**Background**

Workshops draw compressed air in bursts, while their compressors run best at a steady rate. They need a vertical compressed air receiver tank beside the compressor. It stores air, cuts the number of motor starts and lets water settle out. It is delivered bare; the installer adds the fittings.

**Goals**

- Hold at least 430 L at a maximum working pressure of 11.5 bar, fixed by the safety valve.
- Let the main air lines, in and out, each arrive from the left or the right.
- Let the water out each shift through a hand-operated cock, with the tank in place on its floor.
- Put the gauge 1.3 to 1.7 m above the floor.
- Carry its rating data permanently.
- Volume: 3,000 a year.

**Constraints**

- EN 286-1 applies: pressure times volume stays under 10,000 bar L, and every tank is water tested at 1.5 times working pressure, standing on its own supports.
- The inside is always damp. The tank must still be safe after 1 mm of internal corrosion.
- Service temperature is -10 to +100 °C.
- At most 2,400 mm high, 720 mm wide for plant room doors, and 160 kg empty.
- Fittings have male ISO 228-1 threads: G1 1/2 air lines, a G3/4 safety valve with a 33 mm sealing face, a G3/8 gauge with a 23 mm sealing face, and a G2 drain cock. Inspectors need a second G2 opening.
- It is lifted empty from one hook by a 1 t bow shackle. Allow twice its weight for snatch.
- It is bolted down with M12 floor anchors. Before that, standing empty, it should not tip on a 10 degree slope.
- The maker is a pressure vessel fabricator. It can tool up for one large pressed shape only, and nobody can weld inside a closed tank.

## Design

**What pressure and water ask for**

At 11.5 bar (1.15 MPa) the tank wants to burst along its length, so hoop stress sets the wall. The water test at 17.25 bar is the highest pressure and also the heaviest moment: the supports then carry tank and water together. Daily water sets the rest. It must collect in one place and leave by the drain, and the wall must have 1 mm to lose.

**A diameter between the door and the ceiling**

I choose 600 mm outside, with a shell 1,500 mm long. The bore is 592 mm, so the shell holds 413 L. The two dished ends bring the total to 486 L, which the trade sells as the 500 L size.

A 500 mm tank would need about 2,040 mm of shell to hold 430 L. With its ends and the room under the drain it passes 2,500 mm, over the height limit. A 700 mm tank with ports standing 24 mm out on both sides is 748 mm wide and misses the door. At 600 mm the width over the ports is 648 mm.

**Four millimetres of wall**

The shell is P355 pressure vessel steel, 4 mm thick. New, it carries 1.15 × 298 / 4 = 86 MPa. With 1 mm gone it carries 1.15 × 298.5 / 3 = 114 MPa. I allow 0.3 of the tensile strength, 0.3 × 490 = 147 MPa. A 3 mm wall would be left with 2 mm and 172 MPa, so it fails.

A softer P265 steel allows 0.3 × 410 = 123 MPa. That passes on nominal plate, but plate can arrive 0.3 mm thin, and the stress is then 127 MPa. Going to 5 mm in that steel adds 22 kg and brings the tank to 160 kg, with nothing in hand. P355 at 4 mm is the better answer, ordered with its tensile strength capped below 580 MPa, the limit for simple pressure vessels.

**Ends that can be welded from outside**

A flat end, clamped at its rim, would need sqrt(0.75 × 1.15 × 296² / 147) = 23 mm of steel, about 50 kg each. A hemisphere needs a 300 mm deep draw for strength that the crown does not need. I use a deep dished head, 190 mm deep, with outside radii of 485 mm at the crown and 97 mm at the knuckle. The plate is 5 mm. Where the draw thins the crown to 4.7 mm and 1 mm has rusted away, it carries 1.15 × 483 / (2 × 3.7) = 75 MPa.

The girth welds are the harder problem, since nobody can reach the root of the second one. A plain butt joint needs a loose backing ring and careful lining up. Instead the head's rim is joggled inward to a spigot of 591.5 mm, which plugs 16 mm into the shell. It centres the head and backs the weld all round. Its tip turns in by 1.9 mm to find a shell that is slightly oval. The shell's edge stops on the joggle's slope and leaves an 11 mm groove for the weld.

Both heads have the same hole in the centre, so one press tool makes both ends.

**Eight ports in their places**

Air enters low and leaves high, so that water falls out on the way. Air at 10 m/s in a 40 mm pipe slows by (592/40)², to about 0.05 m/s. Each level has a G1 1/2 port on the left and one on the right, at 705 and 1,710 mm above the floor; the installer plugs the two not used. The safety valve port faces front at 1,710 mm and the gauge port at 1,510 mm, with the data plate below them. The lengthwise seam runs up the back, a quarter turn from the nearest hole.

The G2 ports sit in the crown centres: the lower is the drain, and both serve for inspection.

Every port is a plain sleeve of heavy P355 tube, threaded right through, set in a hole in the wall and fillet welded. The sleeve also replaces the metal lost at the hole. Half an air port's hole removes 30 × 2.33 = 70 mm² of wall that the pressure needs; the sleeve's 6.1 mm wall gives back 110 mm² in its first 18 mm, and still 5.1 × 16.7 = 85 mm² with 1 mm rusted away. The crown sleeves stop 2 mm short of the head's inner face, so that the seal weld there does not dam the water.

**Standing over a drain cock**

A ring skirt would hide the cock, and four feet rock on a rough floor. Three legs do neither. A leg made as a single upright with a turned-in foot would bend: full of test water the tank weighs 6.1 kN, so each foot takes 2.0 kN, 33 mm inside the upright. That is 160 MPa in a 70 × 6 mm strip before anyone leans on the tank. I therefore bend the strip up again into a slanted arm that reaches the crown and closes a triangle. The legs and their soles are S355.

The legs put the drain mouth 153 mm above the floor. A cock reaching 57 mm down with a 95 mm lever needs 152 mm. Longer legs would give more room but make the tank easier to tip.

Each foot stands on a sole, 130 mm of the same strip laid crosswise and welded under it. On bare feet, 70 mm wide, the empty tank would tip at 9.3 degrees.

**One hook beside a port**

The top port has the crown's centre, so the lug stands 158 mm off the axis, tilted 19 degrees to sit square on the dome. It is 8 mm S235 plate with a 35 mm hole, so it fits the 17 mm jaw and 11 mm pin of a 1 t bow shackle. The 10.5 mm of metal above the hole, taken as a simple beam under 2.7 kN, sees 161 MPa against a yield of 235 MPa. The price is that the tank hangs about 10 degrees off plumb.

**Making 3,000 a year**

- **Shell:** laser cut flat with its holes, rolled and seam welded. Rolling closes each hole's inner edge, so the holes are cut 0.4 mm longer round the girth.
- **Heads:** cold drawn from discs of about 810 mm. The ratio of 810/600 = 1.35 suits a single draw. The hole is pierced afterwards and rolls form the joggle.
- **Sockets:** turned from tube, with thread and sealing face cut in one chucking.
- **Legs and soles:** cropped and pierced flat bar; the legs are also bent.
- **Lug and data plate:** laser cut; the plate is then pin-marked flat and rolled to the shell's radius.

Plate, tube and bar are bought as stock. There are no bought components; valve, gauge, cock and anchors are the installer's.

**From open shell to closed tank**

The six side sockets are welded into the open shell, and a crown socket into each head, inside and out. The bottom head is pressed in and its girth seam welded as the tank turns. A torch on a long arm then reaches in through the open top and lays a sealing run between the spigot's tip and the shell. Only then is the top head pressed in and welded, from outside alone. Legs, soles, lug and data plate follow. After the water test the outside is blasted and powder coated, with threads and sealing faces masked.

**Check against the brief**

- **Volume:** met, 486 L against the 430 L asked.
- **Pressure times volume:** met, 11.5 × 486 = 5,590 bar L, under 10,000.
- **Strength at 11.5 bar with 1 mm lost:** the shell and crown pass by calculation, at 127 MPa (on plate 0.3 mm thin) and 75 MPa against 147 MPa. The knuckle and welds are to be tested.
- **Water test:** the shell sees 129 MPa, far below its yield of 355 MPa. The whole tank is to be tested.
- **Size and mass:** met, at 2,095 mm high over the lug, 648 mm wide and 138 kg; the limits are 2,400 mm, 720 mm and 160 kg.
- **Ports and gauge height:** met. Each side has a low and a high G1 1/2 port, and the gauge port's 1,510 mm lies between 1,300 and 1,700 mm. Inside their chamfers the sockets' faces are 33.4 mm across for the valve's 33 mm and 24.4 mm for the gauge's 23 mm.
- **Rating data:** to be tested. The plate is still blank in the model. It must give the maker's name and address, the type and serial number, 11.5 bar, -10 and +100 °C, 486 L, and the CE mark with the inspection body's number and the year. The characters are to be 5 mm high and 0.3 mm deep, under a powder coat of about 0.1 mm. A coated sample must show that they stay legible.
- **Floor anchors:** met, with a 14 mm hole through each foot and its sole for M12.
- **Drain by hand:** to be tested with the installer's cock. One that needs 152 mm clears a flat floor by only 1 mm; a longer one needs an elbow.
- **Emptying:** to be tested. Behind the lower spigot lies an upward-open crevice that would hold about 17 ml and stay wet, so the sealing run closes it from inside. A weld trial must still prove the run, and show that the air trapped behind it does not blow through as it closes. The wall must be gauged there first.
- **Tipping:** met. The soles' outer corners put the tipping edge 305 × cos 60° + 65 × sin 60° = 209 mm from the axis. The centre of mass is about 1,070 mm up, which gives 11.0 degrees. The bare feet would have their edge at 176 mm and give 9.3. Reaching 10 without soles would put the feet about 28 mm further out and take the straight arms off the heads. I keep the simple leg, and anchoring stays compulsory in service.
- **Lifting:** the lug plate passes at 2.7 kN by calculation. Its weld and the dome under it are to be tested.
- **Legs under test water:** to be tested. If a sole rests on a ridge at its anchor hole, it bends there together with the foot, so shims must support the whole sole. The flat arms also stand up to 2 mm off the round head at their corners, which thins those welds.
- **-10 to +100 °C:** met. At 100 °C P355 still yields at about 300 MPa, and the 0.6 of it that may be used is 180 MPa, so the limit of 147 MPa holds. Simple pressure vessels need impact tests only if they work below -10 °C with walls over 5 mm.

design.py (build123d, millimetres) builds the pieces and their assembly, and ends with product, the parts list, where each made piece names the folder of its shop programs. Its other words: bodies: what moves as one, the first standing still; joins: how the copies of a body hold; order: each copy with the way it comes from, and how far; carries: the load of its use; yearly: how many are made in a year; spec: the ratings, loads, sizes and flows of such a product; fills: oil, gas, sand, potting or vacuum in a vessel, not drawn.

FILE: design.py
"""Vertical compressed air receiver, 500 L, 11.5 bar: one weldment, sold without fittings."""
from math import acos, asin, cos, degrees, radians, sin, sqrt

from build123d import *


# Shell
TANK_R = 300
WALL = 4  # 86 MPa of hoop stress, 114 MPa with 1 mm rusted away
SHELL_L = 1500
SHELL_Z = 370  # its lower edge above the floor
HOLE_STRETCH = 0.4  # round the girth: rolling closes a hole's inner edge by up to this

# Heads: deep dished form of DIN 28013, outside radii
HEAD_T = 5  # the draw thins the crown to 4.7 at worst
SKIRT_T = 5.7  # and thickens the skirt
CROWN_R = 485
KNUCKLE_R = 97
SKIRT = 36  # from the shell's edge to the knuckle
CROWN_ANGLE = degrees(asin((TANK_R - KNUCKLE_R) / (CROWN_R - KNUCKLE_R)))
CROWN_Z = SKIRT - (CROWN_R - KNUCKLE_R) * cos(radians(CROWN_ANGLE))  # the crown's centre, from the shell's edge

# Joggled rim: a spigot that plugs into the shell and backs the girth weld all round
SPIGOT_L, SPIGOT_PLAY = 8, 0.25
SPIGOT_R = TANK_R - WALL - SPIGOT_PLAY
LEAD_R, LEAD_ANGLE = 20, 25  # its end turns in by 1.9, to find and round up an oval shell
JOGGLE_R = 8  # inside both bends
JOGGLE_ANGLE = degrees(acos(1 - (TANK_R - SPIGOT_R) / (2 * JOGGLE_R + SKIRT_T)))
# The shell's edge stops on the joggle's slope, which leaves a groove for the weld to fill
GROOVE_W = (2 * JOGGLE_R + SKIRT_T) * sin(radians(JOGGLE_ANGLE)) - sqrt(JOGGLE_R**2 - (JOGGLE_R - SPIGOT_PLAY) ** 2)

# Ports: ISO 228-1 parallel pipe threads, (major diameter, pitch)
G2, G1_1_2, G3_4, G3_8 = (59.61, 2.309), (47.8, 2.309), (26.44, 1.814), (16.66, 1.337)

# Sockets: plain threaded sleeves of heavy tube, set through the wall and fillet welded at the hole's edge
AIR = dict(thread=G1_1_2, d=60, hole=60.4, proud=24, length=32)
VALVE = dict(thread=G3_4, d=35, hole=35.3, proud=20, length=26)
GAUGE = dict(thread=G3_8, d=26, hole=26.3, proud=18, length=24)
CROWN = dict(thread=G2, d=73, hole=73.4, proud=28, length=31)  # ends 2 short of the inside, so that its seal weld dams no water
EDGE_BREAK, MOUTH_BREAK = 0.8, 0.4
LOW_PORT_Z, HIGH_PORT_Z, GAUGE_Z = SHELL_Z + 335, SHELL_Z + 1340, SHELL_Z + 1140
RIGHT, BACK, LEFT, FRONT = 0, 90, 180, 270  # bearings round the shell
AIR_PORTS = [(bearing, z) for z in (LOW_PORT_Z, HIGH_PORT_Z) for bearing in (LEFT, RIGHT)]
VALVE_PORT = (FRONT, HIGH_PORT_Z)
GAUGE_PORT = (FRONT, GAUGE_Z)
SHELL_PORTS = [(AIR, port) for port in AIR_PORTS] + [(VALVE, VALVE_PORT), (GAUGE, GAUGE_PORT)]
CROWN_PORT_Z = CROWN_Z + sqrt(CROWN_R**2 - (CROWN["hole"] / 2) ** 2) + CROWN["proud"]

# Legs: flat strip bent to an upright arm, a foot and a slanted arm
LEGS = 3
LEG_W, LEG_T, LEG_BEND_R = 70, 6, 9
LEG_H = SHELL_Z - LEG_T - 30  # from the top of the sole, which is as thick as the leg
FOOT_L = 66
LEG_LEAN = 16
ANCHOR_D, ANCHOR_CIRCLE = 14, 540  # for M12 floor anchors
SOLE_L = 130  # the legs' strip laid crosswise under each foot: the empty tank tips at 11.0 degrees, on bare feet at 9.3
TOE_X = TANK_R + LEG_T
HEEL_X = TOE_X - FOOT_L

# Lifting lug
LUG_BASE, LUG_TOP, LUG_H, LUG_CORNER_R = 85, 52, 56, 2
LUG_T = 8
LUG_HOLE_D, LUG_HOLE_H = 35, 28
LUG_TILT = 19

# Data plate
PLATE_W, PLATE_H, PLATE_T, PLATE_CORNER_R = 106, 68, 2, 12
EAR_L, EAR_W = 6, 10  # a tab at each end, which is fused to the shell without filler and becomes the tack's bead
PLATE_Z = SHELL_Z + 993


def slant_length():
    """From the heel of a leg, along its slanted arm, to the bottom head's crown."""
    lean, rise = radians(LEG_LEAN), SHELL_Z - LEG_T - CROWN_Z
    along = HEEL_X * sin(lean) + rise * cos(lean)
    across = HEEL_X * cos(lean) - rise * sin(lean)
    return along - sqrt(CROWN_R**2 - across**2)


def on_shell(bearing, z, proud=0):
    """A place on the shell, with its z pointing outward."""
    return Rot(0, 0, bearing) * Pos(TANK_R + proud, 0, z) * Rot(0, 90, 0)


def make_shell():
    # The lengthwise butt weld lies at the back, its root dressed flush where the spigots enter
    with BuildPart() as shell:
        with BuildSketch(Plane.XY.rotated((0, 0, BACK))):
            Circle(TANK_R)
            Circle(TANK_R - WALL, mode=Mode.SUBTRACT)
        extrude(amount=SHELL_L)
        for socket, (bearing, z) in SHELL_PORTS:
            with BuildSketch(on_shell(bearing, z - SHELL_Z)):
                SlotCenterToCenter(HOLE_STRETCH, socket["hole"], rotation=90)
            extrude(amount=2 * WALL, both=True, mode=Mode.SUBTRACT)
    return shell.part


def dome(rim_z, inset=0, crown_inset=0):
    """The solid form of a head with a straight skirt down to rim_z, inset from its outside at the skirt and at the crown."""
    with BuildPart() as form:
        with BuildSketch(Plane.XZ):
            with BuildLine():
                skirt = Line((TANK_R - inset, rim_z), (TANK_R - inset, SKIRT + inset - crown_inset))
                knuckle = JernArc(skirt @ 1, skirt % 1, KNUCKLE_R - inset, 90 - CROWN_ANGLE)
                crown = JernArc(knuckle @ 1, knuckle % 1, CROWN_R - inset, CROWN_ANGLE)
                Polyline(crown @ 1, (0, rim_z), skirt @ 0)
            make_face()
        revolve(axis=Axis.Z)
    return form.part


def dish(rim_z):
    """A head with its port hole, cut off square at rim_z."""
    with BuildPart() as body:
        add(dome(rim_z))
        add(dome(rim_z, SKIRT_T, HEAD_T), mode=Mode.SUBTRACT)
        Hole(CROWN["hole"] / 2)
    return body.part


def make_head():
    with BuildPart() as head:
        add(dish(GROOVE_W))
        with BuildSketch(Plane.XZ):
            with BuildLine():
                tips = []
                for inset in (0, SKIRT_T):
                    shoulder = JernArc((TANK_R - inset, GROOVE_W), (0, -1), JOGGLE_R + SKIRT_T - inset, -JOGGLE_ANGLE)
                    root = JernArc(shoulder @ 1, shoulder % 1, JOGGLE_R + inset, JOGGLE_ANGLE)
                    spigot = Line(root @ 1, (SPIGOT_R - inset, -SPIGOT_L))
                    lead_in = JernArc(spigot @ 1, spigot % 1, LEAD_R - inset, -LEAD_ANGLE)
                    tips.append(lead_in @ 1)
                Line(*tips)
                Line((TANK_R, GROOVE_W), shoulder @ 0)
            make_face()
        revolve(axis=Axis.Z)
    return head.part


def socket_body(socket):
    """The sealing face lies on z = 0."""
    bore = socket["thread"][0] / 2
    with BuildPart() as body:
        with BuildSketch():
            Circle(socket["d"] / 2)
        extrude(amount=-socket["length"])
        chamfer(body.edges().sort_by(Axis.Z)[-1], EDGE_BREAK)
        CounterSinkHole(bore, bore + MOUTH_BREAK, counter_sink_angle=90)  # threaded right through
    return body.part


def make_air_socket():
    return socket_body(AIR)  # G1 1/2 inlet or outlet


def make_crown_socket():
    return socket_body(CROWN)  # G2 top port and drain


def make_valve_socket():
    return socket_body(VALVE)  # G3/4 port for the safety valve, seat 33


def make_gauge_socket():
    return socket_body(GAUGE)  # G3/8 port for the gauge, seat 23


def make_leg():
    lean, outer_r = radians(LEG_LEAN), LEG_BEND_R + LEG_T
    tip = (HEEL_X - slant_length() * sin(lean), slant_length() * cos(lean))
    with BuildPart() as leg:
        with BuildLine(Plane.XZ):
            FilletPolyline((TOE_X, LEG_H), (TOE_X, 0), (HEEL_X, 0), tip, radius=outer_r)
        with BuildSketch(Plane.XY.offset(LEG_H)):
            with Locations((TOE_X - LEG_T / 2, 0)):
                Rectangle(LEG_T, LEG_W)
        sweep()
        with Locations((ANCHOR_CIRCLE / 2, 0, LEG_T)):
            Hole(ANCHOR_D / 2, depth=LEG_T)
    return leg.part


def make_sole():
    with BuildPart() as sole:
        with BuildSketch():
            Rectangle(LEG_W, SOLE_L)
            Circle(ANCHOR_D / 2, mode=Mode.SUBTRACT)
        extrude(amount=LEG_T)
    return sole.part


def make_lifting_lug():
    sag = CROWN_R - sqrt(CROWN_R**2 - (LUG_BASE / 2) ** 2)
    with BuildPart() as lug:
        with BuildSketch() as outline:
            with BuildLine():
                sides = Polyline((LUG_BASE / 2, -sag), (LUG_TOP / 2, LUG_H), (-LUG_TOP / 2, LUG_H), (-LUG_BASE / 2, -sag))
                ThreePointArc(sides @ 1, (0, 0), sides @ 0)  # sits on the crown
            make_face()
            fillet(outline.vertices().group_by(Axis.Y)[-1], LUG_CORNER_R)
            with Locations((0, LUG_HOLE_H)):
                Circle(LUG_HOLE_D / 2, mode=Mode.SUBTRACT)
        extrude(amount=LUG_T / 2, both=True)
    return lug.part


def plate_outline(width, over_ears):
    with BuildSketch() as outline:
        RectangleRounded(width, PLATE_H, PLATE_CORNER_R)
        SlotOverall(over_ears, EAR_W)
    return outline.sketch


def make_data_plate():
    with BuildPart() as plate:
        with BuildSketch():
            with Locations((0, TANK_R)):
                Circle(TANK_R + PLATE_T)
                Circle(TANK_R, mode=Mode.SUBTRACT)
        extrude(amount=PLATE_H, both=True)
        with BuildSketch(Plane.XZ):
            add(plate_outline(PLATE_W, PLATE_W + 2 * EAR_L))
        extrude(amount=PLATE_W, both=True, mode=Mode.INTERSECT)
    return plate.part


if __name__ == "__main__":
    head, leg, sole = make_head(), make_leg(), make_sole()
    air_socket, crown_socket = make_air_socket(), make_crown_socket()
    bottom = Pos(0, 0, SHELL_Z) * Rot(0, 0, BACK) * Rot(180, 0, 0)
    top = Pos(0, 0, SHELL_Z + SHELL_L) * Rot(0, 0, BACK)
    on_crown = Pos(0, 0, SHELL_Z + SHELL_L + CROWN_Z) * Rot(0, LUG_TILT, 0) * Pos(0, 0, CROWN_R)
    assembly = Compound(children=[
        Pos(0, 0, SHELL_Z) * make_shell(),  # Shell-1
        *[end * head for end in (bottom, top)],  # Head
        *[end * Pos(0, 0, CROWN_PORT_Z) * crown_socket for end in (bottom, top)],  # Crown socket
        *[on_shell(*port, AIR["proud"]) * air_socket for port in AIR_PORTS],  # Air socket
        on_shell(*VALVE_PORT, VALVE["proud"]) * make_valve_socket(),  # Valve socket-1
        on_shell(*GAUGE_PORT, GAUGE["proud"]) * make_gauge_socket(),  # Gauge socket-1
        *[Rot(0, 0, FRONT + n * 360 / LEGS) * Pos(0, 0, LEG_T) * leg for n in range(LEGS)],  # Leg
        *[Rot(0, 0, FRONT + n * 360 / LEGS) * Pos(ANCHOR_CIRCLE / 2, 0, 0) * sole for n in range(LEGS)],  # Sole
        on_crown * Rot(90, 0, 0) * make_lifting_lug(),  # Lifting lug-1
        Pos(0, -TANK_R, PLATE_Z) * make_data_plate(),  # Data plate-1
    ])

VESSEL_STEEL = "pressure vessel steel P355"
MILD_STEEL = "mild steel S235"
LEG_STEEL = "structural steel S355"
WORKING_BAR = 11.5
MOUTH_R = TANK_R + 15  # just inside the mouths of the shell's ports
INLET = [-MOUTH_R, 0, LOW_PORT_Z]
AIR_SOCKETS = [f"Air socket-{n + 1}" for n in range(len(AIR_PORTS))]
LEG_COPIES = [f"Leg-{n + 1}" for n in range(LEGS)]
SOLE_COPIES = [f"Sole-{n + 1}" for n in range(LEGS)]


def piece(folder, material, socket=None):
    # Blue powder on the outside only: the chamber, the threads and the sealing faces stay bare
    entry = {"folder": folder, "material": material, "finish": "#3aa5c4 paint"}
    if socket:
        d, pitch = socket["thread"]
        entry["threads"] = [{"male": False, "d": d, "pitch": pitch, "from": [0, 0, 0], "to": [0, 0, -socket["length"]]}]
    return entry


product = {
    "name": "Vertical compressed air receiver, 500 L, 11.5 bar",
    "yearly": 3000,
    "pieces": {
        "Shell": piece("shell", VESSEL_STEEL),
        "Head": piece("head", VESSEL_STEEL),
        "Crown socket": piece("crown_socket", VESSEL_STEEL, CROWN),
        "Air socket": piece("air_socket", VESSEL_STEEL, AIR),
        "Valve socket": piece("valve_socket", VESSEL_STEEL, VALVE),
        "Gauge socket": piece("gauge_socket", VESSEL_STEEL, GAUGE),
        "Leg": piece("leg", LEG_STEEL),
        "Sole": piece("sole", LEG_STEEL),
        "Lifting lug": piece("lifting_lug", MILD_STEEL),
        "Data plate": piece("data_plate", MILD_STEEL),
    },
    # Taken as standing loose, when it tips at 11.0 degrees; in service it must be anchored through its feet
    "bodies": {"vessel": ["Shell-1"]},
    # The beads of the girth, socket and leg welds are listed here and not drawn
    "joins": [
        # Girth seams: submerged arc, through the shell's wall into the spigot, capped 14 wide and 2 high.
        # The lower one also gets a sealing run inside, from the spigot's tip to the shell, before the top end goes on.
        *[[f"Head-{n}", "Shell-1", "weld"] for n in (1, 2)],
        # Sockets: 5 mm MAG fillets all round; the crown sockets also get a seal run inside
        ["Crown socket-1", "Head-1", "weld"],
        ["Crown socket-2", "Head-2", "weld"],
        *[[copy, "Shell-1", "weld"] for copy in AIR_SOCKETS + ["Valve socket-1", "Gauge socket-1"]],
        # Legs: a 6 mm fillet across each end and round its corners, where the gap leaves a throat of 2.8; listed as one
        *[[copy, "Head-1", "weld"] for copy in LEG_COPIES],
        *[[sole_copy, copy, "weld"] for sole_copy, copy in zip(SOLE_COPIES, LEG_COPIES)],  # a 4 mm fillet all round the foot
        ["Lifting lug-1", "Head-2", "weld"],  # a 4 mm fillet all round
        ["Data plate-1", "Shell-1", "weld"],  # two TIG tacks
    ],
    "order": [
        {"put": ["Shell-1"]},
        # Each socket is welded on a threaded copper plug, whose bridge stands on the wall and sets it square and to depth.
        # Its thread is gauged afterwards, and chased if it is tight.
        {"put": AIR_SOCKETS[0::2], "from": [-1, 0, 0], "travel": 40},
        {"put": AIR_SOCKETS[1::2], "from": [1, 0, 0], "travel": 40},
        {"put": ["Valve socket-1", "Gauge socket-1"], "from": [0, -1, 0], "travel": 40},
        {"group": "bottom end", "steps": [{"put": ["Head-1"]}, {"put": ["Crown socket-1"], "from": [0, 0, -1], "travel": 40}]},
        {"put": ["@bottom end"], "from": [0, 0, -1], "travel": 100},
        {"group": "top end", "steps": [{"put": ["Head-2"]}, {"put": ["Crown socket-2"], "from": [0, 0, 1], "travel": 40}]},
        {"put": ["@top end"], "from": [0, 0, 1], "travel": 100},
        {"put": LEG_COPIES, "from": [0, 0, -1], "travel": 200},
        {"put": SOLE_COPIES, "from": [0, 0, -1], "travel": 40},
        {"put": ["Lifting lug-1"], "from": [0, 0, 1], "travel": 80},
        {"put": ["Data plate-1"], "from": [0, -1, 0], "travel": 40},
    ],
    "fills": [{"in": "Shell-1", "of": "compressed air", "litres": 486}],  # sold as 500 L
    "carries": [{"on": ["Head-1"], "newtons": 4900, "at": [0, 0, SHELL_Z]}],  # the water of the pressure test
    "spec": {
        "size": [2 * (TANK_R + AIR["proud"]), None, 2095],  # over the air sockets and the lug
        "grams": 138000,
        "mates": [
            *[[copy, "G1 1/2 port"] for copy in AIR_SOCKETS],
            ["Crown socket-1", "G2 port"],
            ["Crown socket-2", "G2 port"],
            ["Valve socket-1", "G3/4 port"],
            ["Gauge socket-1", "G3/8 port"],
        ],
        "loads": [
            *[{"in": copy, "bar": WORKING_BAR} for copy in ("Shell-1", "Head-1", "Head-2")],
            {"on": "Lifting lug-1", "newtons": 2700, "way": [0, 0, 1]},  # twice the empty weight
        ],
        "flows": [
            {"of": "air", "bar": WORKING_BAR, "in": INLET, "out": [MOUTH_R, 0, HIGH_PORT_Z], "bore": 40},
            {"of": "air", "bar": WORKING_BAR, "in": [MOUTH_R, 0, LOW_PORT_Z], "out": [-MOUTH_R, 0, HIGH_PORT_Z], "bore": 40},
            {"of": "air", "bar": WORKING_BAR, "in": INLET, "out": [0, -MOUTH_R, HIGH_PORT_Z], "bore": 20},  # to the safety valve
            {"of": "air", "bar": WORKING_BAR, "in": INLET, "out": [0, -MOUTH_R, GAUGE_Z], "bore": 10},  # to the gauge
            {"of": "air", "bar": WORKING_BAR, "in": INLET, "out": [0, 0, SHELL_Z - CROWN_PORT_Z + 5], "bore": 50},  # blows the condensate out
        ],
    },
}
